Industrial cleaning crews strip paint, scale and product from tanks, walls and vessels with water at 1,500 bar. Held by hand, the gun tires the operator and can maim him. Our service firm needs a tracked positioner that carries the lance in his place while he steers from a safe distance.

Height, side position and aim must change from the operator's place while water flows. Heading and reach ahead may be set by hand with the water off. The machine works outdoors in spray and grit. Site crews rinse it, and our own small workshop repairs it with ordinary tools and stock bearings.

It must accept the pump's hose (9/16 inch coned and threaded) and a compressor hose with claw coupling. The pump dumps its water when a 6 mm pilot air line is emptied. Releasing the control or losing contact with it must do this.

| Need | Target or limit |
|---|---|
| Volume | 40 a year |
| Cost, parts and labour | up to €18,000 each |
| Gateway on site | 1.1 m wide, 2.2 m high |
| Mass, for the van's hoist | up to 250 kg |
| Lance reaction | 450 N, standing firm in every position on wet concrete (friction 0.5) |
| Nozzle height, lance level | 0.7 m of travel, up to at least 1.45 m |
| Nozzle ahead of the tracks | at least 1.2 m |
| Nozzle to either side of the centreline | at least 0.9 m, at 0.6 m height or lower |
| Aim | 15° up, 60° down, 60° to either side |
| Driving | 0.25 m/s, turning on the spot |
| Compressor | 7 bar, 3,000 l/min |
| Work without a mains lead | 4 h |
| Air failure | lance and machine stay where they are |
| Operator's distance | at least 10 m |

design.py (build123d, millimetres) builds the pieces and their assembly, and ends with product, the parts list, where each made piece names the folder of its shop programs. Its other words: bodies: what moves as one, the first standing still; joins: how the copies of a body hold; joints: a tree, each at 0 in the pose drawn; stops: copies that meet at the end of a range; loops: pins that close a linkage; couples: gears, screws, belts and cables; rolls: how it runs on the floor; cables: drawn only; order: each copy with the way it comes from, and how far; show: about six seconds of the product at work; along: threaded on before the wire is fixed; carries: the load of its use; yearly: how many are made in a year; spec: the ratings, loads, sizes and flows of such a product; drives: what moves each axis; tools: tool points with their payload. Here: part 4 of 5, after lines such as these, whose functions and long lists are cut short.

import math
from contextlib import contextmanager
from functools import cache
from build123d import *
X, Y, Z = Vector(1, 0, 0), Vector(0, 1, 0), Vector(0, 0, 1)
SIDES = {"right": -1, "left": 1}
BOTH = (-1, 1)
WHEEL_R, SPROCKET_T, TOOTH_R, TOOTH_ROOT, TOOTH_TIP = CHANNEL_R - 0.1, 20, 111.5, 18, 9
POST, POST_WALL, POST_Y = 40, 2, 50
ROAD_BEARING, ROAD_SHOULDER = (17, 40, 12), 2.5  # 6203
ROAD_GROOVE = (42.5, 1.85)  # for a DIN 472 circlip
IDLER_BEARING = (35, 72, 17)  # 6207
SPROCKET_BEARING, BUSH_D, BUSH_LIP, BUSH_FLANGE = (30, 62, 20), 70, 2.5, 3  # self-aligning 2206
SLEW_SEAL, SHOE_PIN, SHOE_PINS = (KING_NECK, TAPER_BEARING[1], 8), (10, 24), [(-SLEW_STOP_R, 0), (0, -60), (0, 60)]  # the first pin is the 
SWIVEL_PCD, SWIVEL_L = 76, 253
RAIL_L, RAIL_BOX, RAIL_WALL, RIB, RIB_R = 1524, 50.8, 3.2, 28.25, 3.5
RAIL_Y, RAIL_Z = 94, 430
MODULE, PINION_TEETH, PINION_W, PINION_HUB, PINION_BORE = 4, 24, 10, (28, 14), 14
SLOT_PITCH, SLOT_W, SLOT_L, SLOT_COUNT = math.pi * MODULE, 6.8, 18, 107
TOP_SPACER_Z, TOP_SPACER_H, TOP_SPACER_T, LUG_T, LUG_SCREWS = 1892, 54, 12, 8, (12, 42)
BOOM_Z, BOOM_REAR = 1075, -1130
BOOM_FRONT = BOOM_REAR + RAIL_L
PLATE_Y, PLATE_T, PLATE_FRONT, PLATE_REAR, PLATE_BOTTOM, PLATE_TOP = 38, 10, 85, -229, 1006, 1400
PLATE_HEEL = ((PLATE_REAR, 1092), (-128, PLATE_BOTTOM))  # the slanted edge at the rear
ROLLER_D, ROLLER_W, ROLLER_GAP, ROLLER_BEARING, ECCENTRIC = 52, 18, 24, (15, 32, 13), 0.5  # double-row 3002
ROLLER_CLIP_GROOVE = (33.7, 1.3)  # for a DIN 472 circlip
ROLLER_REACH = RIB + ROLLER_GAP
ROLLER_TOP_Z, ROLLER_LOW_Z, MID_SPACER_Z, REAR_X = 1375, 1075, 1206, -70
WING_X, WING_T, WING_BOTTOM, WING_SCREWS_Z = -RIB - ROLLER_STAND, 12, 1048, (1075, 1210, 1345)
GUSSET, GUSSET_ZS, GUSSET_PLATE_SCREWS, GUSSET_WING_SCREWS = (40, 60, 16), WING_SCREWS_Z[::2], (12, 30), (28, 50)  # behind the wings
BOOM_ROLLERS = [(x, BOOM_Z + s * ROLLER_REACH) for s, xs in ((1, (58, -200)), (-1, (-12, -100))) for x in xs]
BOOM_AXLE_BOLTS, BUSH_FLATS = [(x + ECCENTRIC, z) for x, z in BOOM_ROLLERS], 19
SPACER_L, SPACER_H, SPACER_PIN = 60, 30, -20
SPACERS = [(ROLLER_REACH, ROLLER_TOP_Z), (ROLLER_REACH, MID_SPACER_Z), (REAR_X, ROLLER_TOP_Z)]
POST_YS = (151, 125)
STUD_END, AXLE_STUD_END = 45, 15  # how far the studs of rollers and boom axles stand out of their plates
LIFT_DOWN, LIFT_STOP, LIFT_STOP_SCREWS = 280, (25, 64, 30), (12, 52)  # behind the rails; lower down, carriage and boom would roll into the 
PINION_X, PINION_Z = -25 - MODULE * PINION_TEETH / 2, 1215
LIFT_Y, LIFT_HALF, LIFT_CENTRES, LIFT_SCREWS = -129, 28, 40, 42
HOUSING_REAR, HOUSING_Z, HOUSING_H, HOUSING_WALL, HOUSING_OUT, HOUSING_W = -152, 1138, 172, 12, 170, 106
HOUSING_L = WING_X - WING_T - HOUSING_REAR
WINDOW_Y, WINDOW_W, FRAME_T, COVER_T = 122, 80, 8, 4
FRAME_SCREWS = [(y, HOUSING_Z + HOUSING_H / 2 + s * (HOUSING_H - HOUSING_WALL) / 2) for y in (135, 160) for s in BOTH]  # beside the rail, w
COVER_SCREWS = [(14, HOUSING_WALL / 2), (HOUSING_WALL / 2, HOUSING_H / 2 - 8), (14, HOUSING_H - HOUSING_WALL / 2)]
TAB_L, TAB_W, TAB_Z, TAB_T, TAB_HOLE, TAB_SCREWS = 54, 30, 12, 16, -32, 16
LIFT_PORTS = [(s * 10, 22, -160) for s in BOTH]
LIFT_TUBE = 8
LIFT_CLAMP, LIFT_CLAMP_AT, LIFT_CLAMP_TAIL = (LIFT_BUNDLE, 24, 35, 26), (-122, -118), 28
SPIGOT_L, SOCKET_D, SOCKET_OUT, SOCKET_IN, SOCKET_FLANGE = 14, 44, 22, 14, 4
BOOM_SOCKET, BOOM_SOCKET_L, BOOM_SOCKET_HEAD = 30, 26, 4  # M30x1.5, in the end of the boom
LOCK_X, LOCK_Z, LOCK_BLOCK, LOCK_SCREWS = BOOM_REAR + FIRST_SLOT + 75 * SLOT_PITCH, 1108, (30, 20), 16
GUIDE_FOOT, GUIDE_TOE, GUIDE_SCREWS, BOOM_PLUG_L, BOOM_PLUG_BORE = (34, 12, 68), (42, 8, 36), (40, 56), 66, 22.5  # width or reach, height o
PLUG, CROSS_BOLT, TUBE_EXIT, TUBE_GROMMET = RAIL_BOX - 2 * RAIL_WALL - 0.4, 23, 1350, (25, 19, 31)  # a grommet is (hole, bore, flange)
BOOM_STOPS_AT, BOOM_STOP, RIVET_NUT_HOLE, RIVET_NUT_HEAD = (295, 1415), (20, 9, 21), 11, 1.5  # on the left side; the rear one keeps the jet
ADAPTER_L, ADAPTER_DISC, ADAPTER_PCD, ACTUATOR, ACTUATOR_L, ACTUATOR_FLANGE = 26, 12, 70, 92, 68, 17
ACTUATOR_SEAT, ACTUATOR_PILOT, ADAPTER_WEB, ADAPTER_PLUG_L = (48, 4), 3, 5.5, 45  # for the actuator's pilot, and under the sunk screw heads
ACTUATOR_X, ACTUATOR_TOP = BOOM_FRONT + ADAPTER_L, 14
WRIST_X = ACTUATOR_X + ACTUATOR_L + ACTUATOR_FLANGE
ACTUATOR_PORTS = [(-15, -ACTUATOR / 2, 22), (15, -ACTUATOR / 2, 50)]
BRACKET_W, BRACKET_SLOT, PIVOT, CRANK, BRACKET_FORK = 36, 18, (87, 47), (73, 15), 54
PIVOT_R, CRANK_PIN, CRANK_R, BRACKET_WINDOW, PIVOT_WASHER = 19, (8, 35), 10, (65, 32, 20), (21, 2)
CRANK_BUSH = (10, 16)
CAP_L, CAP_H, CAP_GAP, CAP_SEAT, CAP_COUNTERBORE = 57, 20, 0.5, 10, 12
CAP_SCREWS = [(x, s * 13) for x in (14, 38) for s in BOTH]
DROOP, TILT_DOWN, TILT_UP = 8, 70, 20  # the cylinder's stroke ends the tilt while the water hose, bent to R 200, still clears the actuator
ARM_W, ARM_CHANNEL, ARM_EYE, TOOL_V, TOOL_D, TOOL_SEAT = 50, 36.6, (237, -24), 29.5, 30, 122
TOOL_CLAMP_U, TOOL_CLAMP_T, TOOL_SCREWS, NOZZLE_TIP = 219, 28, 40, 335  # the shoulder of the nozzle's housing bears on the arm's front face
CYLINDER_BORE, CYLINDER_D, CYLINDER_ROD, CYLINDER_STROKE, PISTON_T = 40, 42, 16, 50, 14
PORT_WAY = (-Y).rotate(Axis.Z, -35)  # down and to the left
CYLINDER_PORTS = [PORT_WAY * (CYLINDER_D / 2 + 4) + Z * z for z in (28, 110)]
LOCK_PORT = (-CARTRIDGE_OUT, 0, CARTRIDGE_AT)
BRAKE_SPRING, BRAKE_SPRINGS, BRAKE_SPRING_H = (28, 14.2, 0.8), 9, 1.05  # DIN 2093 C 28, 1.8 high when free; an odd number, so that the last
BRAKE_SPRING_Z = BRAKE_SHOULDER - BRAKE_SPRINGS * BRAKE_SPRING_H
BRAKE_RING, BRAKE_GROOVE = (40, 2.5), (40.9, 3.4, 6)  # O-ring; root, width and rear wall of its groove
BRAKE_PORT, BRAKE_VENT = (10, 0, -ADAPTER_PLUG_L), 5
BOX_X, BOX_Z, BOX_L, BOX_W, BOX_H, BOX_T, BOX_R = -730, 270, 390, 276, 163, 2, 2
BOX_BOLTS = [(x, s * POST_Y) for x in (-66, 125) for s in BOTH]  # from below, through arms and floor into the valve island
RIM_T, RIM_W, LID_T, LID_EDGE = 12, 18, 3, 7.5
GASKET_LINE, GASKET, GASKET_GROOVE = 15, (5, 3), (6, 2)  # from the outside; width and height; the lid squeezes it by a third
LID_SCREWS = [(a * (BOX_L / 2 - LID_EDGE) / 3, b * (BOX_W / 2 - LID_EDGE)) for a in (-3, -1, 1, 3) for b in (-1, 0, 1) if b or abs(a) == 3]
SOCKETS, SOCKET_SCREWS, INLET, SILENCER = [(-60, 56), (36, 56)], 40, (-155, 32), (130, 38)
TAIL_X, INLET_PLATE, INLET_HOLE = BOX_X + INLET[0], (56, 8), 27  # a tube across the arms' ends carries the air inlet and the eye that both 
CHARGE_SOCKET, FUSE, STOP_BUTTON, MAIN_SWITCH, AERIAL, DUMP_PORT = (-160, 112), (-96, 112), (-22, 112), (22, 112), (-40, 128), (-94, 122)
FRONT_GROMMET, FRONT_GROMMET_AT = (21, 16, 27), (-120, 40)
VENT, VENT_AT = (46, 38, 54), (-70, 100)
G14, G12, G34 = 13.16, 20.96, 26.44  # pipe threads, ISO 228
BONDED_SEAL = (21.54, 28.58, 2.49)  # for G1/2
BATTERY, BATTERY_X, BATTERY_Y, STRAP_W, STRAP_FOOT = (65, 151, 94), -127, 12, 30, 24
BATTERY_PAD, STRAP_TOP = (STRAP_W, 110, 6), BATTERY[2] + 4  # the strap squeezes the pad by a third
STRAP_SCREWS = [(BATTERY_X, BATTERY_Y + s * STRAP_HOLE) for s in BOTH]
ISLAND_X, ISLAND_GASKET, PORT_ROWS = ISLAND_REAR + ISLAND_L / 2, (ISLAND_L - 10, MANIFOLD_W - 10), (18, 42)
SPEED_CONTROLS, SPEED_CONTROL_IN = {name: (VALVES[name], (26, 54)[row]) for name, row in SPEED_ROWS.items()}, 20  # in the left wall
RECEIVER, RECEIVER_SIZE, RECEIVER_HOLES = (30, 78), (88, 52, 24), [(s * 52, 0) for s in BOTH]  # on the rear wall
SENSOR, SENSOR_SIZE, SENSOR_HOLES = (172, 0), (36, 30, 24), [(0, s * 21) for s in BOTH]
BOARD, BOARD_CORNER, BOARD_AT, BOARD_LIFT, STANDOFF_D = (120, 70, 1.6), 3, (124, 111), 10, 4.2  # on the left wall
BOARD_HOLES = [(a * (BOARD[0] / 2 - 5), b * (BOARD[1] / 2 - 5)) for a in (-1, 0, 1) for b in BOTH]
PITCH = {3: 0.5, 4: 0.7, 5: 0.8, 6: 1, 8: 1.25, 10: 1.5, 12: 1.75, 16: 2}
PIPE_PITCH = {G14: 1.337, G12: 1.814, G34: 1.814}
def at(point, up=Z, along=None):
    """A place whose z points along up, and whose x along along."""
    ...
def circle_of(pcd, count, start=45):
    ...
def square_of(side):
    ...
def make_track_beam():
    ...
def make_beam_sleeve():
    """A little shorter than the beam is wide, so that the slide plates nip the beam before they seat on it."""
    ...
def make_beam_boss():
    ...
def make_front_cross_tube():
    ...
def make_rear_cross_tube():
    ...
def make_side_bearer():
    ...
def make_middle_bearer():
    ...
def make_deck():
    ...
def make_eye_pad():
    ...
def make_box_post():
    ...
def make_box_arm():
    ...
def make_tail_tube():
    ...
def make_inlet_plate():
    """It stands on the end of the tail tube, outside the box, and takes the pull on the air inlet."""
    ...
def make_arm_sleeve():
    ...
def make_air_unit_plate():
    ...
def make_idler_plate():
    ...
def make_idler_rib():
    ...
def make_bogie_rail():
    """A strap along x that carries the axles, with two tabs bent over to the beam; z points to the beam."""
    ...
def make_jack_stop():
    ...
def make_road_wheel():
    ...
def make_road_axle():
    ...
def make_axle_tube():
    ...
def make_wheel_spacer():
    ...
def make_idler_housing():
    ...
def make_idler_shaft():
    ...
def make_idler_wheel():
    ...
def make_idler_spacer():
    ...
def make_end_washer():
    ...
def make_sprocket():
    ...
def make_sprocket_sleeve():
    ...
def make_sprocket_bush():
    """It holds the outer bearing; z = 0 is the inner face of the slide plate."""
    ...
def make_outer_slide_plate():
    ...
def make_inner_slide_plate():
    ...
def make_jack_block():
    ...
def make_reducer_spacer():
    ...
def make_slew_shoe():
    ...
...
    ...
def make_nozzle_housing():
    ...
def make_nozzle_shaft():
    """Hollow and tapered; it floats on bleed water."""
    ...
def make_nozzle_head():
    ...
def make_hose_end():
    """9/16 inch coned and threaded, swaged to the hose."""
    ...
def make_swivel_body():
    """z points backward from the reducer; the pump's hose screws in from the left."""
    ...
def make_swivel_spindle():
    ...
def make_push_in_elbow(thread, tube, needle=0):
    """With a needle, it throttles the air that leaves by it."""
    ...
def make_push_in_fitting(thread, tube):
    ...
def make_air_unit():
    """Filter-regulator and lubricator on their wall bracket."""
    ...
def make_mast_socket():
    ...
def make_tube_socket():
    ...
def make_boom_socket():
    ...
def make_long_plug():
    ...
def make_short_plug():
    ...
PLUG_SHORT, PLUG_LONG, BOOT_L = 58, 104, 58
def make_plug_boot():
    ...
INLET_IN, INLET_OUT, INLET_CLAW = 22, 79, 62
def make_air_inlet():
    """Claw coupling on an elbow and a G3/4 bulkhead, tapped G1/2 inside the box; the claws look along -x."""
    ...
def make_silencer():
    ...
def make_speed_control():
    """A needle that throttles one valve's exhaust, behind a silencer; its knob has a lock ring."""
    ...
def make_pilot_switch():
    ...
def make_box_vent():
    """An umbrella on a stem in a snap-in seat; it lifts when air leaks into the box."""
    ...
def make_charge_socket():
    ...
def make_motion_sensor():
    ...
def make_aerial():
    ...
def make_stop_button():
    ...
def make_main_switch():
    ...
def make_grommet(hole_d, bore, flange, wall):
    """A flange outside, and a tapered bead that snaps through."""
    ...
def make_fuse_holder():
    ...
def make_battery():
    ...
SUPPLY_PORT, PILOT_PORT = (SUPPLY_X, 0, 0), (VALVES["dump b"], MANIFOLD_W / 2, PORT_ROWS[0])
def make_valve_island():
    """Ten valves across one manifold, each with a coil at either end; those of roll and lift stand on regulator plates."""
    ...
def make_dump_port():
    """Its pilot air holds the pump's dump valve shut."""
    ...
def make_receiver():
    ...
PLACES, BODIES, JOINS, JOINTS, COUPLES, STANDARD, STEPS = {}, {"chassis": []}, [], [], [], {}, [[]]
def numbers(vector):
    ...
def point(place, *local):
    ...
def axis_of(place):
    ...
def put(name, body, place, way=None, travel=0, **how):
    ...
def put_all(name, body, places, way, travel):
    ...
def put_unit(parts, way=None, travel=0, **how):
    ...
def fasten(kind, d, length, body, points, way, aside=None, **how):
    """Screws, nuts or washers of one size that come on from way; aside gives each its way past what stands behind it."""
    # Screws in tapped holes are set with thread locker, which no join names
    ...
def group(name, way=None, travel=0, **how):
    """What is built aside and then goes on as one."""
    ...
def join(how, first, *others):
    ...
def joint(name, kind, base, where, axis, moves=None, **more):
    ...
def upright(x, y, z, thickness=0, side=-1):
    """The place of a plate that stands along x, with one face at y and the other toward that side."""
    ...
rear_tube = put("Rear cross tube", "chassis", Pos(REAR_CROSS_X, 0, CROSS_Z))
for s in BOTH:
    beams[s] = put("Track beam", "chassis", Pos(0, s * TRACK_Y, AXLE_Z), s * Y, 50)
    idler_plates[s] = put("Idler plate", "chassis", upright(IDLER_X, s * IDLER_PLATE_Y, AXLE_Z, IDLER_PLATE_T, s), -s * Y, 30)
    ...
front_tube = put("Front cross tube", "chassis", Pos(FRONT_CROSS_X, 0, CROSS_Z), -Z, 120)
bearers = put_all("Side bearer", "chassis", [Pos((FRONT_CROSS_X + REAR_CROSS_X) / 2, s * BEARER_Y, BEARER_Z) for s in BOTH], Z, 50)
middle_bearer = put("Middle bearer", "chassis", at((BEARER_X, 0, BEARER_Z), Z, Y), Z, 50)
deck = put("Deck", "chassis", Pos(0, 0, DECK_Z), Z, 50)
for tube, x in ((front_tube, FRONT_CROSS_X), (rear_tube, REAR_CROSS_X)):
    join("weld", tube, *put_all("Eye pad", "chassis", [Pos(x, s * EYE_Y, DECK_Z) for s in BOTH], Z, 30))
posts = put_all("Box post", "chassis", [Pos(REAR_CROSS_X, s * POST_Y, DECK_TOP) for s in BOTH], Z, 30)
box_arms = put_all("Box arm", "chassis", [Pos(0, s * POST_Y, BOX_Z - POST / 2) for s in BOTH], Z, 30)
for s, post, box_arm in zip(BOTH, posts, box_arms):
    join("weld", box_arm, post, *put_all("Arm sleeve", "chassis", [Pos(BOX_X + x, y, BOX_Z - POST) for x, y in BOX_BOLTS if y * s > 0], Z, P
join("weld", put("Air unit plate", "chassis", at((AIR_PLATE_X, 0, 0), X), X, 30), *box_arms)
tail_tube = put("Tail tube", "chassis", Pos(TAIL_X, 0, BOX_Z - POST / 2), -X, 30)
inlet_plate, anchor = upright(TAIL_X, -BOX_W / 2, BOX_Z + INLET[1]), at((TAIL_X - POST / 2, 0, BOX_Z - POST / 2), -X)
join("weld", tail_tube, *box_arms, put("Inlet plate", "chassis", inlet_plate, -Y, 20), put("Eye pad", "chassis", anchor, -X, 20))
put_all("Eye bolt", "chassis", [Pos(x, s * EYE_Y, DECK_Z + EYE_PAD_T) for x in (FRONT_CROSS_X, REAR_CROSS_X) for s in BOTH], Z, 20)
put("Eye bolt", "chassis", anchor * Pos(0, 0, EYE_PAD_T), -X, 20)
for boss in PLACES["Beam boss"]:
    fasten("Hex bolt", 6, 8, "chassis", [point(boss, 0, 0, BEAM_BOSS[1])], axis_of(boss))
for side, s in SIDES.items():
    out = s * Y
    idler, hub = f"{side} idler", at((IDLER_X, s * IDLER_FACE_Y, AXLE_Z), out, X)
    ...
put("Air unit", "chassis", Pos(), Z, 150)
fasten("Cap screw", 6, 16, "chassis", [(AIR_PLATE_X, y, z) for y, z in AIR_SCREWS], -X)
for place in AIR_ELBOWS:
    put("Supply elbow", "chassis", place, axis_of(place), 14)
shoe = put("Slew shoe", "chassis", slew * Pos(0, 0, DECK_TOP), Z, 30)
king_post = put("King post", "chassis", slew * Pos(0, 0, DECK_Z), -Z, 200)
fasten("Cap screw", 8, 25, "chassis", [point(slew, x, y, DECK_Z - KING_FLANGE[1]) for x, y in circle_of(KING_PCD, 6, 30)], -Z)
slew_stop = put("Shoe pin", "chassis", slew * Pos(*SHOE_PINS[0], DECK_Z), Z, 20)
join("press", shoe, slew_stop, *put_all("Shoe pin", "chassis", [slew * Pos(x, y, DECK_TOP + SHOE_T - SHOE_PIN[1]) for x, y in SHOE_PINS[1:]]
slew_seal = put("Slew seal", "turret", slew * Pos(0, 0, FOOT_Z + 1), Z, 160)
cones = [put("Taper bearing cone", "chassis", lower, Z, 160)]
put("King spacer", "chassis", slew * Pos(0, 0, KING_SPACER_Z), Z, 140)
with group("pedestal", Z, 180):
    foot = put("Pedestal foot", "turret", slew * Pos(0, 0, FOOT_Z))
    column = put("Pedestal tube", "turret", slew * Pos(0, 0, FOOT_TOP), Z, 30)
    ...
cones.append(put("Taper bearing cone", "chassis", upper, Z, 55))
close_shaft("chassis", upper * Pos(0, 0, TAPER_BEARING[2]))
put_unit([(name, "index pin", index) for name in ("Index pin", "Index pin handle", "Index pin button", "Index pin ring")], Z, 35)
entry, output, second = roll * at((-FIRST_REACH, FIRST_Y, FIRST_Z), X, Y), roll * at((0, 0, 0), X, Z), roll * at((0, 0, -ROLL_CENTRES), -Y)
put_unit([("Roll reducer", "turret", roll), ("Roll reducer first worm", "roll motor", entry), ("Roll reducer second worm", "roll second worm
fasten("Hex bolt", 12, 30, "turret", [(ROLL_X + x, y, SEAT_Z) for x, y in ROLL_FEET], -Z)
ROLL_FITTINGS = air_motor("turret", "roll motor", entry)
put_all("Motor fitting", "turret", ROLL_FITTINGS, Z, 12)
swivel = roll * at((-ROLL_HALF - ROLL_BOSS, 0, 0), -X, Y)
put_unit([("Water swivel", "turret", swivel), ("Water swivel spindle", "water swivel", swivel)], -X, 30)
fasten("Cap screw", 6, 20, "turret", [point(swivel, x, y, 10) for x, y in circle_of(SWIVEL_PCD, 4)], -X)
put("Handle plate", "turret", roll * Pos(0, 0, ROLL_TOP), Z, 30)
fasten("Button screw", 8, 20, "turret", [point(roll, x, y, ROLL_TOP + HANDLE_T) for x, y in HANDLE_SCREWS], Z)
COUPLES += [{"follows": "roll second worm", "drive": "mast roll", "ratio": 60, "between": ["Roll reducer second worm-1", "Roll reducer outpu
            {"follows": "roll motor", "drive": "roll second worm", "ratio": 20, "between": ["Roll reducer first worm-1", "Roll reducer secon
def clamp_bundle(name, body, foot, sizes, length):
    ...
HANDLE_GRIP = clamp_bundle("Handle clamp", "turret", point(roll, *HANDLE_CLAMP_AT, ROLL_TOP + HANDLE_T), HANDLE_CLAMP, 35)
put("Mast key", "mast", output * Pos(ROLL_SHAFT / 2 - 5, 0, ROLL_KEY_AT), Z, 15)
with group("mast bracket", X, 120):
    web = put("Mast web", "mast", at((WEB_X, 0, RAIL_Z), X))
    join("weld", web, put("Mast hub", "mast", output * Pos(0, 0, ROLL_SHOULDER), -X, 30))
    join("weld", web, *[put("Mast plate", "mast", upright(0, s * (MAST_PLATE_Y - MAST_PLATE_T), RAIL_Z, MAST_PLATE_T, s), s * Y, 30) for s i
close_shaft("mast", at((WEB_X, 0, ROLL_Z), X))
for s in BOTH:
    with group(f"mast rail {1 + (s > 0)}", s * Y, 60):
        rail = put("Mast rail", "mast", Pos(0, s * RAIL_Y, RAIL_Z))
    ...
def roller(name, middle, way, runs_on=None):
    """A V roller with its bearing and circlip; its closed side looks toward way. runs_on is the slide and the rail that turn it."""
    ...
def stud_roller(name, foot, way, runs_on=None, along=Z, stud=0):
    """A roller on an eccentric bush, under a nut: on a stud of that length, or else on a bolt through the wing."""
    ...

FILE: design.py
def carriage_side(s):
    put("Carriage plate", "carriage", upright(0, s * PLATE_Y, 0, PLATE_T, s))
    put("Guide wing" if s > 0 else "Drive wing", "carriage", at((WING_X - WING_T * (s > 0), 0, 0), s * X, s * Y), s * Y, 20)
    fasten("Cap screw", 6, 25, "carriage", [(WING_X - WING_T / 2, s * PLATE_Y, z) for z in WING_SCREWS_Z], -s * Y)
    put_all("Wing gusset", "carriage", [at((WING_X - WING_T, s * (PLATE_Y + PLATE_T), z), -s * Z, -X) for z in GUSSET_ZS], -X, 20)
    fasten("Cap screw", 6, 20, "carriage", [(WING_X - WING_T - x, s * PLATE_Y, z) for x in GUSSET_PLATE_SCREWS for z in GUSSET_ZS], -s * Y)
    fasten("Cap screw", 6, 20, "carriage", [(WING_X, s * (PLATE_Y + PLATE_T + y), z) for y in GUSSET_WING_SCREWS for z in GUSSET_ZS], X)


# Carriage
with group("carriage", Z, 1000):
    carriage_side(-1)
    put_all("Carriage spacer", "carriage", [upright(x, 0, z) for x, z in SPACERS], Y, 30)
    put("Lock block", "carriage", Pos(LOCK_X, 0, LOCK_Z), Y, 30)
    for k, (x, z) in enumerate(BOOM_ROLLERS):
        with group(f"boom axle {k + 1}", Y, 30):
            axle = put("Boom axle", "carriage", at((x, 0, z), Y))
            for side, s in SIDES.items():
                join("press", axle, roller(f"{side} boom roller {k + 1}", Vector(x, s * RIB, z), s * Y, ("boom", "Boom rail-1")))
                put("Roller collar", "carriage", at((x, s * (RIB + ROLLER_BEARING[2] / 2), z), s * Y), s * Y, 10)
    with group("left carriage side", Y, 30):
        carriage_side(1)
    for side, s in SIDES.items():
        y, runs_on = s * (PLATE_Y + PLATE_T), ("lift", f"Mast rail-{1 + (s > 0)}")
        fasten("Stud", 10, 40, "carriage", [(x, y + s * AXLE_STUD_END, z) for x, z in BOOM_AXLE_BOLTS], s * Y)
        fasten("Lock nut", 10, 0, "carriage", [(x, y, z) for x, z in BOOM_AXLE_BOLTS], s * Y)
        fasten("Hex bolt", 10, 25, "carriage", [(SPACERS[2][0], y, SPACERS[2][1])], s * Y)
        fasten("Button screw", 6, 20, "carriage", [(x + SPACER_PIN, y, z) for x, z in SPACERS], s * Y)
        fasten("Cap screw", 5, 20, "carriage", [(LOCK_X + a * LOCK_SCREWS / 2, y, LOCK_Z + LOCK_BLOCK[1] / 2) for a in BOTH], s * Y)
        stud_roller(f"{side} front roller", (ROLLER_REACH, y, ROLLER_TOP_Z), s * Y, runs_on, stud=70)
        for level_name, z in (("upper", ROLLER_TOP_Z), ("lower", ROLLER_LOW_Z)):
            stud_roller(f"{side} {level_name} roller", (WING_X, s * (RAIL_Y + ROLLER_REACH), z), X, runs_on)
    post_foot, screw_foot = [Vector(WING_X - WING_T / 2, -y, PLATE_TOP) for y in POST_YS]  # post and screw carry nothing
    put("Wing post", "carriage", at(post_foot), Z, 12)
    fasten("Nut", 8, 0, "carriage", [post_foot + Z * 18], Z)
    fasten("Nut", 6, 0, "carriage", [screw_foot], Z)
    fasten("Hex bolt", 6, 35, "carriage", [screw_foot + Z * 25], Z)
LIFT_RANGE = [-LIFT_DOWN, TOP_SPACER_Z - PLATE_TOP]
joint("lift", "slide", "mast", (0, 0, BOOM_Z), Z, "carriage", range=LIFT_RANGE)

# Lift drive
case, output = upright(PINION_X, LIFT_Y, PINION_Z), at((PINION_X, LIFT_Y, PINION_Z), Y, X)
entry, shell = case * at((HOUSING_REAR - PINION_X, LIFT_CENTRES, 0), X, Y), upright(HOUSING_REAR, HOUSING_W - HOUSING_OUT, HOUSING_Z)
put("Window frame", "carriage", at((WING_X, 0, 2 * HOUSING_Z + HOUSING_H), X, -Y), -Y, 110)
with group("lift drive", -X, 80):
    put_unit([("Lift reducer", "carriage", case), ("Lift reducer cap", "carriage", case * at((35, LIFT_CENTRES, 0), X)), ("Lift reducer worm", "lift motor", entry), ("Lift reducer output", "pinion", output)])
    put("Pinion key", "pinion", output * Pos(PINION_BORE / 2 - 3, 0, LIFT_SHOULDER + 1), X, 10)
    put("Lift pinion", "pinion", output * Pos(0, 0, LIFT_SHOULDER), Y, 30)
    pinion_end = output * Pos(0, 0, LIFT_SHOULDER + PINION_W + PINION_HUB[1])
    put("Pinion washer", "pinion", pinion_end, Y, 10)
    fasten("Cap screw", 5, 12, "pinion", [point(pinion_end, 0, 0, 1.5)], Y)
    with group("lift housing", -X, 140):
        put("Lift housing", "carriage", shell)
        tab = Pos(point(shell, 0, TAB_Z, HOUSING_W - TAB_W / 2))
        put("Roller tab", "carriage", tab, -X, 20)
        fasten("Cap screw", 5, 25, "carriage", [point(tab, HOUSING_WALL, s * TAB_SCREWS / 2, TAB_T / 2) for s in BOTH], X, path=[[HOUSING_L + 20, 0, 0]])
    put_unit([("Lift motor", "carriage", entry * Rot(0, 0, -90)), ("Lift motor rotor", "lift motor", entry)], -X, 40)
    fasten("Cap screw", 5, 30, "carriage", [point(entry, x, y, -8) for x, y in square_of(LIFT_SCREWS)], -X, lambda p: Y * (120 if p.Y > LIFT_Y else -120))
    for z, way in ((-COVER_T, Y), (HOUSING_W, -Y)):
        put("Lift cover", "carriage", shell * Pos(0, 0, z), way, 10)
        fasten("Button screw", 4, 12, "carriage", [point(shell, x, y, z + COVER_T * (z > 0)) for x, y in COVER_SCREWS], way)
    LIFT_ELBOWS = [entry * Rot(0, 0, -90) * at(port, Y, Z) for port in LIFT_PORTS]
    put_all("Tube elbow", "carriage", LIFT_ELBOWS, Z, 10)
    LIFT_GRIP = clamp_bundle("Lift clamp", "carriage", (*LIFT_CLAMP_AT, HOUSING_Z + HOUSING_H), LIFT_CLAMP, 45)
    stud_roller("rear roller", point(tab, TAB_HOLE, 0, 0), -Z, along=X, stud=60)  # it runs free
fasten("Countersunk screw", 5, 35, "carriage", [(WING_X + FRAME_T, -y, z) for y, z in FRAME_SCREWS], X)
joint("pinion", "hinge", "carriage", output.position, Y)
joint("lift motor", "hinge", "carriage", entry.position, X)
COUPLES += [{"follows": "pinion", "drive": "lift", "ratio": 360 / (PINION_TEETH * SLOT_PITCH), "between": ["Lift pinion-1", "Mast rail-1"]},
            {"follows": "lift motor", "drive": "pinion", "ratio": 60, "between": ["Lift reducer worm-1", "Lift reducer output-1"], "unit": True}]

# Top of the mast
lug_x = -RAIL_BOX / 2 - LUG_T
put_all("Top lug", "mast", [at((lug_x + LUG_T * (s < 0), s * RAIL_Y, TOP_SPACER_Z), s * X, s * Y) for s in BOTH], -X, 20)
put("Top spacer", "mast", at((lug_x, 0, TOP_SPACER_Z), X), -X, 40)
for z in LUG_SCREWS:
    fasten("Cap screw", 6, 35, "mast", [(lug_x - TOP_SPACER_T, s * RAIL_Y, TOP_SPACER_Z + z) for s in BOTH], -X)
    fasten("Lock nut", 6, 0, "mast", [(RAIL_WALL - RAIL_BOX / 2, s * RAIL_Y, TOP_SPACER_Z + z) for s in BOTH], X, path=[[14, 0, 0], [0, 0, 70]])

# Boom
boom = at((BOOM_REAR, 0, BOOM_Z), X, -Z)
put("Boom rail", "boom", boom, -X, RAIL_L)
join("snap", "Boom rail-1", put("Boom grommet", "boom", boom * at((RAIL_BOX / 2, 0, TUBE_EXIT), X), -Z, 10))
for stop in (boom * at((0, RAIL_BOX / 2, z), Y) for z in BOOM_STOPS_AT):
    join("crimp", "Boom rail-1", put("Rivet nut", "boom", stop, Y, 22))
    put("Boom stop", "boom", stop * Pos(0, 0, RIVET_NUT_HEAD), Y, 10)
    fasten("Cap screw", 8, 45, "boom", [point(stop, 0, 0, RIVET_NUT_HEAD + BOOM_STOP[2])], Y)
with group("boom end", -X, BOOM_PLUG_L + 5):
    put("Boom plug", "boom", boom)
    put("Boom socket", "boom", at(boom.position, -X), -X, BOOM_SOCKET_L + 2)
guide = at((BOOM_REAR, 0, BOOM_Z + RAIL_BOX / 2), X)
put("Hose guide", "boom", guide, Z, 20)
fasten("Countersunk screw", 6, 25, "boom", [point(guide, 0, GUIDE_FOOT[1], z) for z in GUIDE_SCREWS], Z)
boom_plug = at(boom.position - X * BOOM_SOCKET_HEAD, -X)
put_unit([("Short plug", "boom", boom_plug), ("Plug boot", "boom", boom_plug * Pos(0, 0, PLUG_SHORT))], -X, 20)
lock = Pos(LOCK_X, 0, LOCK_Z + LOCK_BLOCK[1])
put_unit([("Boom lock", "carriage", lock), ("Boom lock pin", "boom lock", lock)], Z, 40)
(heel_x, heel_z), (toe_x, toe_z) = PLATE_HEEL
heel = math.atan2(toe_x - heel_x, heel_z - toe_z)
heel_stop_x = heel_x + (heel_z - BOOM_Z) * math.tan(heel) - BOOM_STOP[0] / 2 / math.cos(heel)
BOOM_RANGE = [PLATE_FRONT + BOOM_STOP[0] / 2 - BOOM_REAR - BOOM_STOPS_AT[1], heel_stop_x - BOOM_REAR - BOOM_STOPS_AT[0]]
joint("boom", "slide", "carriage", (0, 0, BOOM_Z), X, range=BOOM_RANGE, holds_by=["Boom lock pin-1", "Boom rail-1"], after={"boom lock": LOCK_TRAVEL})
joint("boom lock", "slide", "carriage", lock.position, Z, range=[0, LOCK_TRAVEL])

# Wrist
actuator, bracket = at((ACTUATOR_X, 0, BOOM_Z), X), upright(WRIST_X, 0, BOOM_Z)
arm = bracket * Pos(*PIVOT) * Rot(0, 0, -DROOP)
with group("wrist", X, 70):
    adapter = boom * Pos(0, 0, RAIL_L)
    put("Wrist adapter", "boom", adapter)
    BRAKE_FITTING = adapter * at(BRAKE_PORT, -Z)
    put("Brake fitting", "boom", BRAKE_FITTING, -X, 8)
    brake = actuator * Pos(0, 0, -ADAPTER_L)
    with group("brake cone", X, ADAPTER_L):
        put("Brake cone", "wrist", brake)
        put("Brake ring", "wrist", brake * Pos(0, 0, BRAKE_GROOVE[2] + BRAKE_GROOVE[1] / 2), -X, 10)
    for k in range(BRAKE_SPRINGS):
        put("Brake spring", "wrist", brake * at((0, 0, BRAKE_SPRING_Z + (k + k % 2) * BRAKE_SPRING_H), -Z if k % 2 else Z), X, 15)
    put_unit([("Wrist actuator", "boom", actuator), ("Wrist actuator flange", "wrist", actuator)], X, ADAPTER_L)
    fasten("Cap screw", 6, 16, "boom", [point(actuator, x, y, -ADAPTER_WEB) for x, y in circle_of(ADAPTER_PCD, 4, 0)], -X)
    FLOW_CONTROLS = [actuator * at(port, -Y, -Z) for port in ACTUATOR_PORTS]
    put_all("Flow control", "boom", FLOW_CONTROLS, -Z, 10)
fasten("Hex bolt", 8, 65, "boom", [(BOOM_FRONT - CROSS_BOLT, -RAIL_BOX / 2, BOOM_Z)], -Y)
fasten("Lock nut", 8, 0, "boom", [(BOOM_FRONT - CROSS_BOLT, RAIL_BOX / 2, BOOM_Z)], Y)
put("Wrist bracket", "wrist", bracket, Z, 20)
join("clamp", "Wrist actuator flange-1", put("Bracket cap", "wrist", bracket, -Z, 20))
fasten("Cap screw", 5, 20, "wrist", [point(bracket, x, -CAP_SEAT, z) for x, z in CAP_SCREWS], -Z)
for s in BOTH:
    join("press", "Wrist bracket-1", put("Pivot bush", "wrist", bracket * at((*PIVOT, s * BRACKET_SLOT / 2), s * Z), -s * Y, 12))
eye, crank = point(arm, *ARM_EYE, 0), point(bracket, *CRANK, 0)
line = (crank - eye).normalized()
cylinder = at(eye, line, -Y)
with group("tilt cylinder", -line, 40):
    put_unit([("Tilt cylinder", "cylinder", cylinder), ("Tilt cylinder rod", "piston rod", at(crank, line, -Y))])
    join("press", "Tilt cylinder rod-1", put("Crank bush", "piston rod", at(crank - Y * CRANK_BUSH[1] / 2, Y), -Y, 20))
join("press", "Wrist bracket-1", put("Crank pin", "wrist", at(crank - Y * CRANK_PIN[1] / 2, Y), -Y, 40))
CYLINDER_ELBOWS = [cylinder * at(port, PORT_WAY, Z) for port in CYLINDER_PORTS]
put_all("Cylinder elbow", "cylinder", CYLINDER_ELBOWS, axis_of(CYLINDER_ELBOWS[0]), 8)
LOCK_ELBOW = cylinder * at(LOCK_PORT, -X, Z)
put("Lock elbow", "cylinder", LOCK_ELBOW, Y, 8)
arm_up, arm_ahead = arm.y_axis.direction, arm.x_axis.direction
put("Lance arm", "arm", arm, arm_up, 70)
pins = [point(arm, u, v, 0) for u, v in ((0, 0), ARM_EYE)]
fasten("Washer", 10, 0, "arm", [p - Y * (ARM_W / 2 - PIVOT_WASHER[1]) for p in pins], -Y)
put_all("Pivot pin", "arm", [at(p - Y * ARM_W / 2, -Y) for p in pins], -Y, 70)
fasten("Lock nut", 8, 0, "arm", [p + Y * (PIVOT_PIN_L - ARM_W / 2) for p in pins], Y)
tool = arm * at((0, TOOL_V, 0), X, Y)
put_unit([("Nozzle inlet", "arm", tool), ("Nozzle housing", "arm", tool), ("Nozzle shaft", "nozzle", tool), ("Nozzle head", "nozzle", tool)], arm_up, 40)
join("clamp", "Nozzle inlet-1", put("Tool clamp", "arm", arm * at((TOOL_CLAMP_U, TOOL_V, 0), -X, Z), arm_up, 30))
fasten("Cap screw", 5, 20, "arm", [point(arm, TOOL_CLAMP_U, TOOL_V + 10, s * TOOL_SCREWS / 2) for s in BOTH], arm_up)
put("Hose end", "arm", tool * at((0, 0, TOOL_SEAT), -Z), -arm_ahead, 20)
joint("wrist roll", "hinge", "boom", bracket.position, X, "wrist", range=[-90, 90])
joint("lance tilt", "hinge", "wrist", arm.position, -Y, "arm", range=[DROOP - TILT_DOWN, DROOP + TILT_UP])
joint("cylinder", "hinge", "arm", eye, Y)
joint("piston rod", "slide", "cylinder", crank, line, range=[CYLINDER_SHUT - tilt_length(-DROOP), CYLINDER_SHUT + CYLINDER_STROKE - tilt_length(-DROOP)])
joint("nozzle spin", "hinge", "arm", point(tool, 0, 0, 260), arm_ahead, "nozzle")

# Control box
box, floor, OUT_OF_BOX = Pos(BOX_X, 0, BOX_Z), Pos(BOX_X, 0, BOX_Z + BOX_T), Z * (BOX_H + 10)
WALLS = {"right": lambda x, z: box * at((x, -BOX_W / 2, z), -Y, X), "left": lambda x, z: box * at((x, BOX_W / 2, z), Y, X),
         "front": lambda y, z: box * at((BOX_L / 2, y, z), X), "rear": lambda y, z: box * at((-BOX_L / 2, y, z), -X)}


def bolted_to_floor(holes, thickness, *way_out):
    fasten("Cap screw", 5, 16, "chassis", [point(floor, x, y, thickness) for x, y in holes], Z, path=[*way_out, numbers(OUT_OF_BOX)])
    fasten("Lock nut", 5, 0, "chassis", [point(box, x, y, 0) for x, y in holes], -Z)


with group("control box", Z, 30):
    tub = put("Control box", "chassis", box)
    ends = [put(name, "chassis", box * at((x, 0, 0), X), way, 10) for name, x, way in (("Box front", BOX_L / 2 - BOX_T, X), ("Box back", -BOX_L / 2, -X))]
    join("weld", tub, *ends)
    join("weld", put("Box rim", "chassis", box * Pos(0, 0, BOX_H - RIM_T), Z, 20), tub, *ends)
    board = box * upright(BOARD_AT[0], BOX_W / 2 - BOARD_LIFT, BOARD_AT[1])
    join("press", tub, *put_all("Standoff", "chassis", [board * Pos(x, y, -BOARD_LIFT) for x, y in BOARD_HOLES], Y, 15))
    put("Valve board", "chassis", board, path=[[-15, -40, 0], numbers(OUT_OF_BOX)])
    fasten("Button screw", 3, 6, "chassis", [point(board, x, y, BOARD[2]) for x, y in BOARD_HOLES], -Y, path=[[0, -10, 0], [-15, -30, 0], numbers(OUT_OF_BOX)])
    receiver = box * at((BOX_T - BOX_L / 2, *RECEIVER), X)
    put("Receiver", "chassis", receiver, path=[[40, 0, 0], numbers(OUT_OF_BOX)])
    fasten("Cap screw", 5, 16, "chassis", [point(receiver, x, y, 4) for x, y in RECEIVER_HOLES], X, path=[[45, 0, 0], numbers(OUT_OF_BOX)])
    fasten("Lock nut", 5, 0, "chassis", [point(receiver, x, y, -BOX_T) for x, y in RECEIVER_HOLES], -X)
    put("Motion sensor", "chassis", floor * Pos(*SENSOR), path=[[-40, 0, 0], numbers(OUT_OF_BOX)])
    bolted_to_floor(SENSOR_SCREWS, 4, [0, 0, 40], [-40, 0, 0])
    SPEED_PLACES = {name: WALLS["left"](*p) for name, p in SPEED_CONTROLS.items()}
    for name, place, thread, depth in (("Silencer", WALLS["right"](*SILENCER), "M16", 12), ("Aerial", WALLS["rear"](*AERIAL), "M16", 12), ("Dump port", WALLS["rear"](*DUMP_PORT), "M16", 12),
                                       *[("Speed control", place, "M22", SPEED_CONTROL_IN) for place in SPEED_PLACES.values()],
                                       ("Charge socket", WALLS["left"](*CHARGE_SOCKET), "M16", 20), ("Fuse holder", WALLS["left"](*FUSE), "M16", 42),
                                       ("Stop button", WALLS["left"](*STOP_BUTTON), "M22", 42), ("Main switch", WALLS["left"](*MAIN_SWITCH), "M22", 42)):
        put(name, "chassis", place, axis_of(place), depth + 2)
        put(f"Panel nut {thread}", "chassis", place * at((0, 0, -BOX_T), -Z), path=[numbers(-axis_of(place) * 45), numbers(OUT_OF_BOX)])
    SOCKET_PLACES = [WALLS["right"](*p) for p in SOCKETS]
    for name, place in zip(("Mast socket", "Tube socket"), SOCKET_PLACES):
        put(name, "chassis", place, path=[[0, 45, 0], numbers(OUT_OF_BOX)])
    fasten("Button screw", 4, 8, "chassis", [point(p, x, y, 0) for p in SOCKET_PLACES for x, y in square_of(SOCKET_SCREWS)], -Y)
    join("snap", tub, put("Box vent", "chassis", box * at((*VENT_AT, 0), -Z), -Z, 10))
    join("snap", ends[0], put("Front grommet", "chassis", WALLS["front"](*FRONT_GROMMET_AT), X, 10))
with group("valve island", Z, 170):
    island = put("Valve island", "chassis", floor)
    join("glue", island, put("Island gasket", "chassis", floor * Pos(ISLAND_X, 0, GASKET_GROOVE[1] - GASKET[1]), -Z, 10))
    PILOT_SWITCH = floor * at(PILOT_PORT, Y)
    put("Pilot switch", "chassis", PILOT_SWITCH, Y, 10)
fasten("Cap screw", 8, 55, "chassis", [point(box, x, y, -POST) for x, y in BOX_BOLTS], -Z)
SUPPLY_FITTING = floor * at(SUPPLY_PORT, -Z) * Pos(0, 0, BONDED_SEAL[2])
put("Bonded seal", "chassis", floor * at(SUPPLY_PORT, -Z), -Z, 20)
put("Supply fitting", "chassis", SUPPLY_FITTING, -Z, 20)
inlet, past_rim = inlet_plate * Pos(0, 0, INLET_PLATE[1]), [[10, 0, 70], [0, 20, 0], [0, 0, 100]]
put("Air inlet", "chassis", inlet, -Y, INLET_IN + 2)
put("Panel nut G3/4", "chassis", inlet_plate * at((0, 0, -BOX_T), -Z), path=[[0, 20, 0], *past_rim])
INLET_ELBOW = at(point(inlet, 0, 0, -INLET_IN), Y, (X + Z).normalized())
put("Supply elbow", "chassis", INLET_ELBOW, path=[[0, 13, 0], *past_rim])
battery = floor * Pos(BATTERY_X, BATTERY_Y)
put("Battery", "chassis", battery, Z, 170)
with group("battery strap", Z, 170):
    strap = put("Battery strap", "chassis", battery)
    join("glue", strap, put("Battery pad", "chassis", battery * Pos(0, 0, STRAP_TOP - BATTERY_PAD[2]), -Z, 100))
bolted_to_floor(STRAP_SCREWS, BOX_T)
MAST_PLUG, BOOM_PLUG = [place * Pos(0, 0, SOCKET_OUT) for place in SOCKET_PLACES]
put("Long plug", "chassis", MAST_PLUG, -Y, 20)
put_unit([("Short plug", "chassis", BOOM_PLUG), ("Plug boot", "chassis", BOOM_PLUG * Pos(0, 0, PLUG_SHORT))], -Y, 20)
put("Lid gasket", "chassis", box * Pos(0, 0, BOX_H - GASKET_GROOVE[1]), Z, 10)
put("Box lid", "chassis", box * Pos(0, 0, BOX_H), Z, 10)
fasten("Button screw", 5, 8, "chassis", [point(box, x, y, BOX_H + LID_T) for x, y in LID_SCREWS], Z)
put("Hose end", "water swivel", swivel * Pos(0, 0, SWIVEL_L), -X, 20)

if __name__ == "__main__":
    assembly = Compound(children=[
        PLACES["Rear cross tube"][0] * make_rear_cross_tube(),  # Rear cross tube-1
        *[place * make_track_beam() for place in PLACES["Track beam"]],  # Track beam
        *[place * make_idler_plate() for place in PLACES["Idler plate"]],  # Idler plate
        *[place * make_idler_rib() for place in PLACES["Idler rib"]],  # Idler rib
        *[place * make_bogie_rail() for place in PLACES["Bogie rail"]],  # Bogie rail
        *[place * make_jack_stop() for place in PLACES["Jack stop"]],  # Jack stop
        *[place * make_beam_sleeve() for place in PLACES["Beam sleeve"]],  # Beam sleeve
        *[place * make_beam_boss() for place in PLACES["Beam boss"]],  # Beam boss
        PLACES["Front cross tube"][0] * make_front_cross_tube(),  # Front cross tube-1
        *[place * make_side_bearer() for place in PLACES["Side bearer"]],  # Side bearer
        PLACES["Middle bearer"][0] * make_middle_bearer(),  # Middle bearer-1
        PLACES["Deck"][0] * make_deck(),  # Deck-1
        *[place * make_eye_pad() for place in PLACES["Eye pad"]],  # Eye pad
        *[place * make_box_post() for place in PLACES["Box post"]],  # Box post
        PLACES["Tail tube"][0] * make_tail_tube(),  # Tail tube-1
        PLACES["Inlet plate"][0] * make_inlet_plate(),  # Inlet plate-1
        *[place * make_box_arm() for place in PLACES["Box arm"]],  # Box arm
        *[place * make_arm_sleeve() for place in PLACES["Arm sleeve"]],  # Arm sleeve
        PLACES["Air unit plate"][0] * make_air_unit_plate(),  # Air unit plate-1
        *[place * make_eye_bolt() for place in PLACES["Eye bolt"]],  # Eye bolt
        *[place * make_idler_housing() for place in PLACES["Idler housing"]],  # Idler housing
        *[place * make_bearing_inner(*IDLER_BEARING) for place in PLACES["Bearing 6207 inner ring"]],  # Bearing 6207 inner ring
        *[place * make_bearing_outer(*IDLER_BEARING) for place in PLACES["Bearing 6207 outer ring"]],  # Bearing 6207 outer ring
        *[place * make_idler_shaft() for place in PLACES["Idler shaft"]],  # Idler shaft
        *[place * make_idler_spacer() for place in PLACES["Idler spacer"]],  # Idler spacer
        *[place * make_idler_wheel() for place in PLACES["Idler wheel"]],  # Idler wheel
        *[place * make_end_washer() for place in PLACES["End washer"]],  # End washer
        *[place * make_countersunk_screw(10, 25) for place in PLACES["End screw"]],  # End screw
        *[place * make_track_reducer() for place in PLACES["Track reducer"]],  # Track reducer
        *[place * make_track_worm() for place in PLACES["Track reducer worm"]],  # Track reducer worm
        *[place * make_track_output() for place in PLACES["Track reducer output"]],  # Track reducer output
        *[place * make_air_motor() for place in PLACES["Air motor"]],  # Air motor
        *[place * make_air_motor_rotor() for place in PLACES["Air motor rotor"]],  # Air motor rotor
        *[place * make_motor_bolt() for place in PLACES["Motor bolt"]],  # Motor bolt
        *[place * make_push_in_elbow(G14, 12) for place in PLACES["Motor elbow"]],  # Motor elbow
        *[place * make_reducer_spacer() for place in PLACES["Reducer spacer"]],  # Reducer spacer
        *[place * make_inner_slide_plate() for place in PLACES["Inner slide plate"]],  # Inner slide plate
        *[place * make_key(8, 7, SPROCKET_T) for place in PLACES["Sprocket key"]],  # Sprocket key
        *[place * make_sprocket() for place in PLACES["Sprocket"]],  # Sprocket
        *[place * make_sprocket_sleeve() for place in PLACES["Sprocket sleeve"]],  # Sprocket sleeve
        *[place * make_outer_slide_plate() for place in PLACES["Outer slide plate"]],  # Outer slide plate
        *[place * make_jack_block() for place in PLACES["Jack block"]],  # Jack block
        *[place * make_sprocket_bush() for place in PLACES["Sprocket bush"]],  # Sprocket bush
        *[place * make_bearing_inner(*SPROCKET_BEARING) for place in PLACES["Bearing 2206 inner ring"]],  # Bearing 2206 inner ring
        *[place * make_bearing_outer(*SPROCKET_BEARING) for place in PLACES["Bearing 2206 outer ring"]],  # Bearing 2206 outer ring
        *[place * make_axle_tube() for place in PLACES["Axle tube"]],  # Axle tube
        *[place * make_road_wheel() for place in PLACES["Road wheel"]],  # Road wheel
        *[place * make_bearing_inner(*ROAD_BEARING) for place in PLACES["Bearing 6203 inner ring"]],  # Bearing 6203 inner ring
        *[place * make_bearing_outer(*ROAD_BEARING) for place in PLACES["Bearing 6203 outer ring"]],  # Bearing 6203 outer ring
        *[place * make_circlip(ROAD_GROOVE[0], 1.75, 3.9, 5.8, 7) for place in PLACES["Circlip 40"]],  # Circlip 40
        *[place * make_wheel_spacer() for place in PLACES["Wheel spacer"]],  # Wheel spacer
        *[place * make_road_axle() for place in PLACES["Road axle"]],  # Road axle
        *[place * make_axle_washer() for place in PLACES["Axle washer"]],  # Axle washer
        *[place * make_rubber_track() for place in PLACES["Rubber track"]],  # Rubber track
        PLACES["Air unit"][0] * make_air_unit(),  # Air unit-1
        *[place * make_push_in_elbow(G12, 16) for place in PLACES["Supply elbow"]],  # Supply elbow
        PLACES["Slew shoe"][0] * make_slew_shoe(),  # Slew shoe-1
        PLACES["King post"][0] * make_king_post(),  # King post-1
        PLACES["King spacer"][0] * make_king_spacer(),  # King spacer-1
        *[place * make_dowel(*SHOE_PIN) for place in PLACES["Shoe pin"]],  # Shoe pin
        PLACES["Slew seal"][0] * make_slew_seal(),  # Slew seal-1
        *[place * make_taper_cone() for place in PLACES["Taper bearing cone"]],  # Taper bearing cone
        PLACES["Pedestal foot"][0] * make_pedestal_foot(),  # Pedestal foot-1
        PLACES["Pedestal tube"][0] * make_pedestal_tube(),  # Pedestal tube-1
        PLACES["Pedestal cheek"][0] * make_pedestal_cheek(),  # Pedestal cheek-1
        PLACES["Pedestal seat"][0] * make_pedestal_seat(),  # Pedestal seat-1
        PLACES["Slew barrel"][0] * make_slew_barrel(),  # Slew barrel-1
        *[place * make_taper_cup() for place in PLACES["Taper bearing cup"]],  # Taper bearing cup
        PLACES["Pedestal cap"][0] * make_pedestal_cap(),  # Pedestal cap-1
        PLACES["Index pin"][0] * make_index_pin(),  # Index pin-1
        PLACES["Index pin handle"][0] * make_index_pin_handle(),  # Index pin handle-1
        PLACES["Index pin button"][0] * make_index_pin_button(),  # Index pin button-1
        PLACES["Index pin ring"][0] * make_index_pin_ring(),  # Index pin ring-1
        PLACES["Roll reducer"][0] * make_roll_reducer(),  # Roll reducer-1
        PLACES["Roll reducer first worm"][0] * make_roll_first_worm(),  # Roll reducer first worm-1
        PLACES["Roll reducer second worm"][0] * make_roll_second_worm(),  # Roll reducer second worm-1
        PLACES["Roll reducer output"][0] * make_roll_output(),  # Roll reducer output-1
        *[place * make_push_in_fitting(G14, 10) for place in PLACES["Motor fitting"]],  # Motor fitting
        PLACES["Water swivel"][0] * make_swivel_body(),  # Water swivel-1
        PLACES["Water swivel spindle"][0] * make_swivel_spindle(),  # Water swivel spindle-1
        *[place * make_hose_end() for place in PLACES["Hose end"]],  # Hose end
        PLACES["Handle plate"][0] * make_handle_plate(),  # Handle plate-1
        PLACES["Handle clamp"][0] * make_handle_clamp(),  # Handle clamp-1
        PLACES["Mast key"][0] * make_key(*ROLL_KEY),  # Mast key-1
        PLACES["Mast web"][0] * make_mast_web(),  # Mast web-1
        PLACES["Mast hub"][0] * make_mast_hub(),  # Mast hub-1
        *[place * make_mast_plate() for place in PLACES["Mast plate"]],  # Mast plate
        *[place * make_mast_rail() for place in PLACES["Mast rail"]],  # Mast rail
        *[place * make_rail_clamp() for place in PLACES["Rail clamp"]],  # Rail clamp
        *[place * make_lift_stop() for place in PLACES["Lift stop"]],  # Lift stop
        *[place * make_carriage_plate() for place in PLACES["Carriage plate"]],  # Carriage plate
        PLACES["Drive wing"][0] * make_drive_wing(),  # Drive wing-1
        *[place * make_wing_gusset() for place in PLACES["Wing gusset"]],  # Wing gusset
        *[place * make_carriage_spacer() for place in PLACES["Carriage spacer"]],  # Carriage spacer
        PLACES["Lock block"][0] * make_lock_block(),  # Lock block-1
        *[place * make_boom_axle() for place in PLACES["Boom axle"]],  # Boom axle
        *[place * make_v_roller() for place in PLACES["V roller"]],  # V roller
        *[place * make_bearing_inner(*ROLLER_BEARING) for place in PLACES["Bearing 3002 inner ring"]],  # Bearing 3002 inner ring
        *[place * make_bearing_outer(*ROLLER_BEARING) for place in PLACES["Bearing 3002 outer ring"]],  # Bearing 3002 outer ring
        *[place * make_circlip(ROLLER_CLIP_GROOVE[0], 1.2, 3.2, 5.4, 6.6) for place in PLACES["Circlip 32"]],  # Circlip 32
        *[place * make_roller_collar() for place in PLACES["Roller collar"]],  # Roller collar
        PLACES["Guide wing"][0] * make_guide_wing(),  # Guide wing-1
        *[place * make_eccentric_bush() for place in PLACES["Eccentric bush"]],  # Eccentric bush
        PLACES["Wing post"][0] * make_wing_post(),  # Wing post-1
        PLACES["Window frame"][0] * make_window_frame(),  # Window frame-1
        PLACES["Lift reducer"][0] * make_lift_reducer(),  # Lift reducer-1
        PLACES["Lift reducer cap"][0] * make_lift_reducer_cap(),  # Lift reducer cap-1
        PLACES["Lift reducer worm"][0] * make_lift_worm(),  # Lift reducer worm-1
        PLACES["Lift reducer output"][0] * make_lift_output(),  # Lift reducer output-1
        PLACES["Pinion key"][0] * make_key(5, 5, 20),  # Pinion key-1
        PLACES["Lift pinion"][0] * make_lift_pinion(),  # Lift pinion-1
        PLACES["Pinion washer"][0] * make_pinion_washer(),  # Pinion washer-1
        PLACES["Lift housing"][0] * make_lift_housing(),  # Lift housing-1
        PLACES["Roller tab"][0] * make_roller_tab(),  # Roller tab-1
        PLACES["Lift motor"][0] * make_lift_motor(),  # Lift motor-1
        PLACES["Lift motor rotor"][0] * make_lift_motor_rotor(),  # Lift motor rotor-1
        *[place * make_lift_cover() for place in PLACES["Lift cover"]],  # Lift cover
        *[place * make_push_in_elbow(10, LIFT_TUBE) for place in PLACES["Tube elbow"]],  # Tube elbow
        PLACES["Lift clamp"][0] * make_lift_clamp(),  # Lift clamp-1
        *[place * make_top_lug() for place in PLACES["Top lug"]],  # Top lug
        PLACES["Top spacer"][0] * make_top_spacer(),  # Top spacer-1
        PLACES["Boom rail"][0] * make_boom_rail(),  # Boom rail-1
        PLACES["Boom grommet"][0] * make_grommet(*TUBE_GROMMET, RAIL_WALL),  # Boom grommet-1
        *[place * make_rivet_nut() for place in PLACES["Rivet nut"]],  # Rivet nut
        *[place * make_boom_stop() for place in PLACES["Boom stop"]],  # Boom stop
        PLACES["Boom plug"][0] * make_boom_plug(),  # Boom plug-1
        PLACES["Boom socket"][0] * make_boom_socket(),  # Boom socket-1
        PLACES["Hose guide"][0] * make_hose_guide(),  # Hose guide-1
        *[place * make_short_plug() for place in PLACES["Short plug"]],  # Short plug
        *[place * make_plug_boot() for place in PLACES["Plug boot"]],  # Plug boot
        PLACES["Boom lock"][0] * make_boom_lock_body(),  # Boom lock-1
        PLACES["Boom lock pin"][0] * make_boom_lock_pin(),  # Boom lock pin-1
        PLACES["Wrist actuator"][0] * make_wrist_actuator(),  # Wrist actuator-1
        PLACES["Wrist actuator flange"][0] * make_wrist_flange(),  # Wrist actuator flange-1
        PLACES["Wrist adapter"][0] * make_wrist_adapter(),  # Wrist adapter-1
        PLACES["Brake fitting"][0] * make_push_in_fitting(5, 4),  # Brake fitting-1
        PLACES["Brake cone"][0] * make_brake_cone(),  # Brake cone-1
        PLACES["Brake ring"][0] * make_brake_ring(),  # Brake ring-1
        *[place * make_brake_spring() for place in PLACES["Brake spring"]],  # Brake spring
        *[place * make_flow_control() for place in PLACES["Flow control"]],  # Flow control
        PLACES["Wrist bracket"][0] * make_wrist_bracket(),  # Wrist bracket-1
        PLACES["Bracket cap"][0] * make_bracket_cap(),  # Bracket cap-1
        *[place * make_pivot_bush() for place in PLACES["Pivot bush"]],  # Pivot bush
        PLACES["Tilt cylinder"][0] * make_tilt_cylinder(),  # Tilt cylinder-1
        PLACES["Tilt cylinder rod"][0] * make_tilt_rod(),  # Tilt cylinder rod-1
        PLACES["Crank bush"][0] * make_crank_bush(),  # Crank bush-1
        PLACES["Crank pin"][0] * make_dowel(*CRANK_PIN),  # Crank pin-1
        *[place * make_push_in_elbow(5, 6, needle=9) for place in PLACES["Cylinder elbow"]],  # Cylinder elbow
        PLACES["Lance arm"][0] * make_lance_arm(),  # Lance arm-1
        PLACES["Lock elbow"][0] * make_push_in_elbow(5, 4),  # Lock elbow-1
        *[place * make_pivot_pin() for place in PLACES["Pivot pin"]],  # Pivot pin
        PLACES["Nozzle inlet"][0] * make_nozzle_inlet(),  # Nozzle inlet-1
        PLACES["Nozzle housing"][0] * make_nozzle_housing(),  # Nozzle housing-1
        PLACES["Nozzle shaft"][0] * make_nozzle_shaft(),  # Nozzle shaft-1
        PLACES["Nozzle head"][0] * make_nozzle_head(),  # Nozzle head-1
        PLACES["Tool clamp"][0] * make_tool_clamp(),  # Tool clamp-1
        PLACES["Control box"][0] * make_control_box(),  # Control box-1
        PLACES["Box front"][0] * make_box_front(),  # Box front-1
        PLACES["Box back"][0] * make_box_back(),  # Box back-1
        PLACES["Box rim"][0] * make_box_rim(),  # Box rim-1
        *[place * make_standoff() for place in PLACES["Standoff"]],  # Standoff
        PLACES["Valve board"][0] * make_valve_board(),  # Valve board-1
        PLACES["Air inlet"][0] * make_air_inlet(),  # Air inlet-1
        PLACES["Panel nut G3/4"][0] * make_panel_nut(G34),  # Panel nut G3/4-1
        PLACES["Silencer"][0] * make_silencer(),  # Silencer-1
        *[place * make_speed_control() for place in PLACES["Speed control"]],  # Speed control
        PLACES["Bonded seal"][0] * make_bonded_seal(),  # Bonded seal-1
        PLACES["Supply fitting"][0] * make_push_in_fitting(G12, 16),  # Supply fitting-1
        *[place * make_panel_nut(16) for place in PLACES["Panel nut M16"]],  # Panel nut M16
        PLACES["Aerial"][0] * make_aerial(),  # Aerial-1
        PLACES["Dump port"][0] * make_dump_port(),  # Dump port-1
        PLACES["Charge socket"][0] * make_charge_socket(),  # Charge socket-1
        PLACES["Fuse holder"][0] * make_fuse_holder(),  # Fuse holder-1
        PLACES["Stop button"][0] * make_stop_button(),  # Stop button-1
        *[place * make_panel_nut(22) for place in PLACES["Panel nut M22"]],  # Panel nut M22
        PLACES["Main switch"][0] * make_main_switch(),  # Main switch-1
        PLACES["Mast socket"][0] * make_mast_socket(),  # Mast socket-1
        PLACES["Tube socket"][0] * make_tube_socket(),  # Tube socket-1
        PLACES["Front grommet"][0] * make_grommet(*FRONT_GROMMET, BOX_T),  # Front grommet-1
        PLACES["Box vent"][0] * make_box_vent(),  # Box vent-1
        PLACES["Valve island"][0] * make_valve_island(),  # Valve island-1
        PLACES["Island gasket"][0] * make_island_gasket(),  # Island gasket-1
        PLACES["Pilot switch"][0] * make_pilot_switch(),  # Pilot switch-1
        PLACES["Receiver"][0] * make_receiver(),  # Receiver-1
        PLACES["Motion sensor"][0] * make_motion_sensor(),  # Motion sensor-1
        PLACES["Battery"][0] * make_battery(),  # Battery-1
        PLACES["Battery strap"][0] * make_battery_strap(),  # Battery strap-1
        PLACES["Battery pad"][0] * make_battery_pad(),  # Battery pad-1
        PLACES["Long plug"][0] * make_long_plug(),  # Long plug-1
        PLACES["Lid gasket"][0] * make_lid_gasket(),  # Lid gasket-1
        PLACES["Box lid"][0] * make_box_lid(),  # Box lid-1
        *[place * make_button_screw(3, 6) for place in PLACES["Button screw M3x6"]],  # Button screw M3x6
        *[place * make_button_screw(4, 8) for place in PLACES["Button screw M4x8"]],  # Button screw M4x8
        *[place * make_button_screw(4, 12) for place in PLACES["Button screw M4x12"]],  # Button screw M4x12
        *[place * make_button_screw(5, 8) for place in PLACES["Button screw M5x8"]],  # Button screw M5x8
        *[place * make_button_screw(6, 20) for place in PLACES["Button screw M6x20"]],  # Button screw M6x20
        *[place * make_button_screw(8, 20) for place in PLACES["Button screw M8x20"]],  # Button screw M8x20
        *[place * make_cap_screw(10, 100) for place in PLACES["Cap screw M10x100"]],  # Cap screw M10x100
        PLACES["Cap screw M5x12"][0] * make_cap_screw(5, 12),  # Cap screw M5x12-1
        *[place * make_cap_screw(5, 16) for place in PLACES["Cap screw M5x16"]],  # Cap screw M5x16
        *[place * make_cap_screw(5, 20) for place in PLACES["Cap screw M5x20"]],  # Cap screw M5x20
        *[place * make_cap_screw(5, 25) for place in PLACES["Cap screw M5x25"]],  # Cap screw M5x25
        *[place * make_cap_screw(5, 30) for place in PLACES["Cap screw M5x30"]],  # Cap screw M5x30
        *[place * make_cap_screw(5, 35) for place in PLACES["Cap screw M5x35"]],  # Cap screw M5x35
        *[place * make_cap_screw(5, 45) for place in PLACES["Cap screw M5x45"]],  # Cap screw M5x45
        *[place * make_cap_screw(6, 16) for place in PLACES["Cap screw M6x16"]],  # Cap screw M6x16
        *[place * make_cap_screw(6, 20) for place in PLACES["Cap screw M6x20"]],  # Cap screw M6x20
        *[place * make_cap_screw(6, 25) for place in PLACES["Cap screw M6x25"]],  # Cap screw M6x25
        *[place * make_cap_screw(6, 35) for place in PLACES["Cap screw M6x35"]],  # Cap screw M6x35
        *[place * make_cap_screw(8, 25) for place in PLACES["Cap screw M8x25"]],  # Cap screw M8x25
        *[place * make_cap_screw(8, 45) for place in PLACES["Cap screw M8x45"]],  # Cap screw M8x45
        *[place * make_cap_screw(8, 55) for place in PLACES["Cap screw M8x55"]],  # Cap screw M8x55
        *[place * make_countersunk_screw(5, 35) for place in PLACES["Countersunk screw M5x35"]],  # Countersunk screw M5x35
        *[place * make_countersunk_screw(6, 25) for place in PLACES["Countersunk screw M6x25"]],  # Countersunk screw M6x25
        *[place * make_countersunk_screw(8, 55) for place in PLACES["Countersunk screw M8x55"]],  # Countersunk screw M8x55
        *[place * make_dome_nut(12) for place in PLACES["Dome nut M12"]],  # Dome nut M12
        *[place * make_hex_bolt(10, 25) for place in PLACES["Hex bolt M10x25"]],  # Hex bolt M10x25
        *[place * make_hex_bolt(10, 60) for place in PLACES["Hex bolt M10x60"]],  # Hex bolt M10x60
        *[place * make_hex_bolt(12, 30) for place in PLACES["Hex bolt M12x30"]],  # Hex bolt M12x30
        *[place * make_hex_bolt(16, 180) for place in PLACES["Hex bolt M16x180"]],  # Hex bolt M16x180
        PLACES["Hex bolt M6x35"][0] * make_hex_bolt(6, 35),  # Hex bolt M6x35-1
        *[place * make_hex_bolt(6, 8) for place in PLACES["Hex bolt M6x8"]],  # Hex bolt M6x8
        *[place * make_hex_bolt(8, 25) for place in PLACES["Hex bolt M8x25"]],  # Hex bolt M8x25
        PLACES["Hex bolt M8x65"][0] * make_hex_bolt(8, 65),  # Hex bolt M8x65-1
        *[place * make_lock_nut(10) for place in PLACES["Lock nut M10"]],  # Lock nut M10
        *[place * make_lock_nut(5) for place in PLACES["Lock nut M5"]],  # Lock nut M5
        *[place * make_lock_nut(6) for place in PLACES["Lock nut M6"]],  # Lock nut M6
        *[place * make_lock_nut(8) for place in PLACES["Lock nut M8"]],  # Lock nut M8
        *[place * make_nut(16) for place in PLACES["Nut M16"]],  # Nut M16
        PLACES["Nut M6"][0] * make_nut(6),  # Nut M6-1
        PLACES["Nut M8"][0] * make_nut(8),  # Nut M8-1
        *[place * make_stud(10, 40) for place in PLACES["Stud M10x40"]],  # Stud M10x40
        PLACES["Stud M10x60"][0] * make_stud(10, 60),  # Stud M10x60-1
        *[place * make_stud(10, 70) for place in PLACES["Stud M10x70"]],  # Stud M10x70
        *[place * make_washer() for place in PLACES["Washer M10"]],  # Washer M10
    ])


# ---------------------------------------------------------------- product

S235, S355, C45, TURNING = "mild steel S235", "structural steel S355", "steel C45", "free-cutting steel 11SMnPb30"
ALU, STAINLESS = "aluminium 6061-T6", "stainless steel 303"

DARK, GREY, ZINC, SILVER, CAST = "#454648 paint", "#8e9194 paint", "zinc steel", "aluminium", "#b4b6b8 paint"


def made(material, finish, *names, **more):
    return {name: {"folder": name.lower().replace(" ", "_"), "material": material, "finish": finish, **more} for name in names}


def bought(name, material, finish, grams, *threads, **more):
    return {"bought": name, "material": material, "finish": finish, "grams": grams, **({"threads": sum(threads, [])} if threads else {}), **more}


def thread(d, points, way, length, pitch=None, male=False):
    """Threads that run from the points along way."""
    return [{"male": male, "d": d, "pitch": pitch or {**PITCH, **PIPE_PITCH}[d], "from": numbers(Vector(p)), "to": numbers(Vector(p) + way * length)} for p in points]


def stud(d, length, pitch=None, z=0):
    return thread(d, [(0, 0, z)], -Z, length, pitch, male=True)
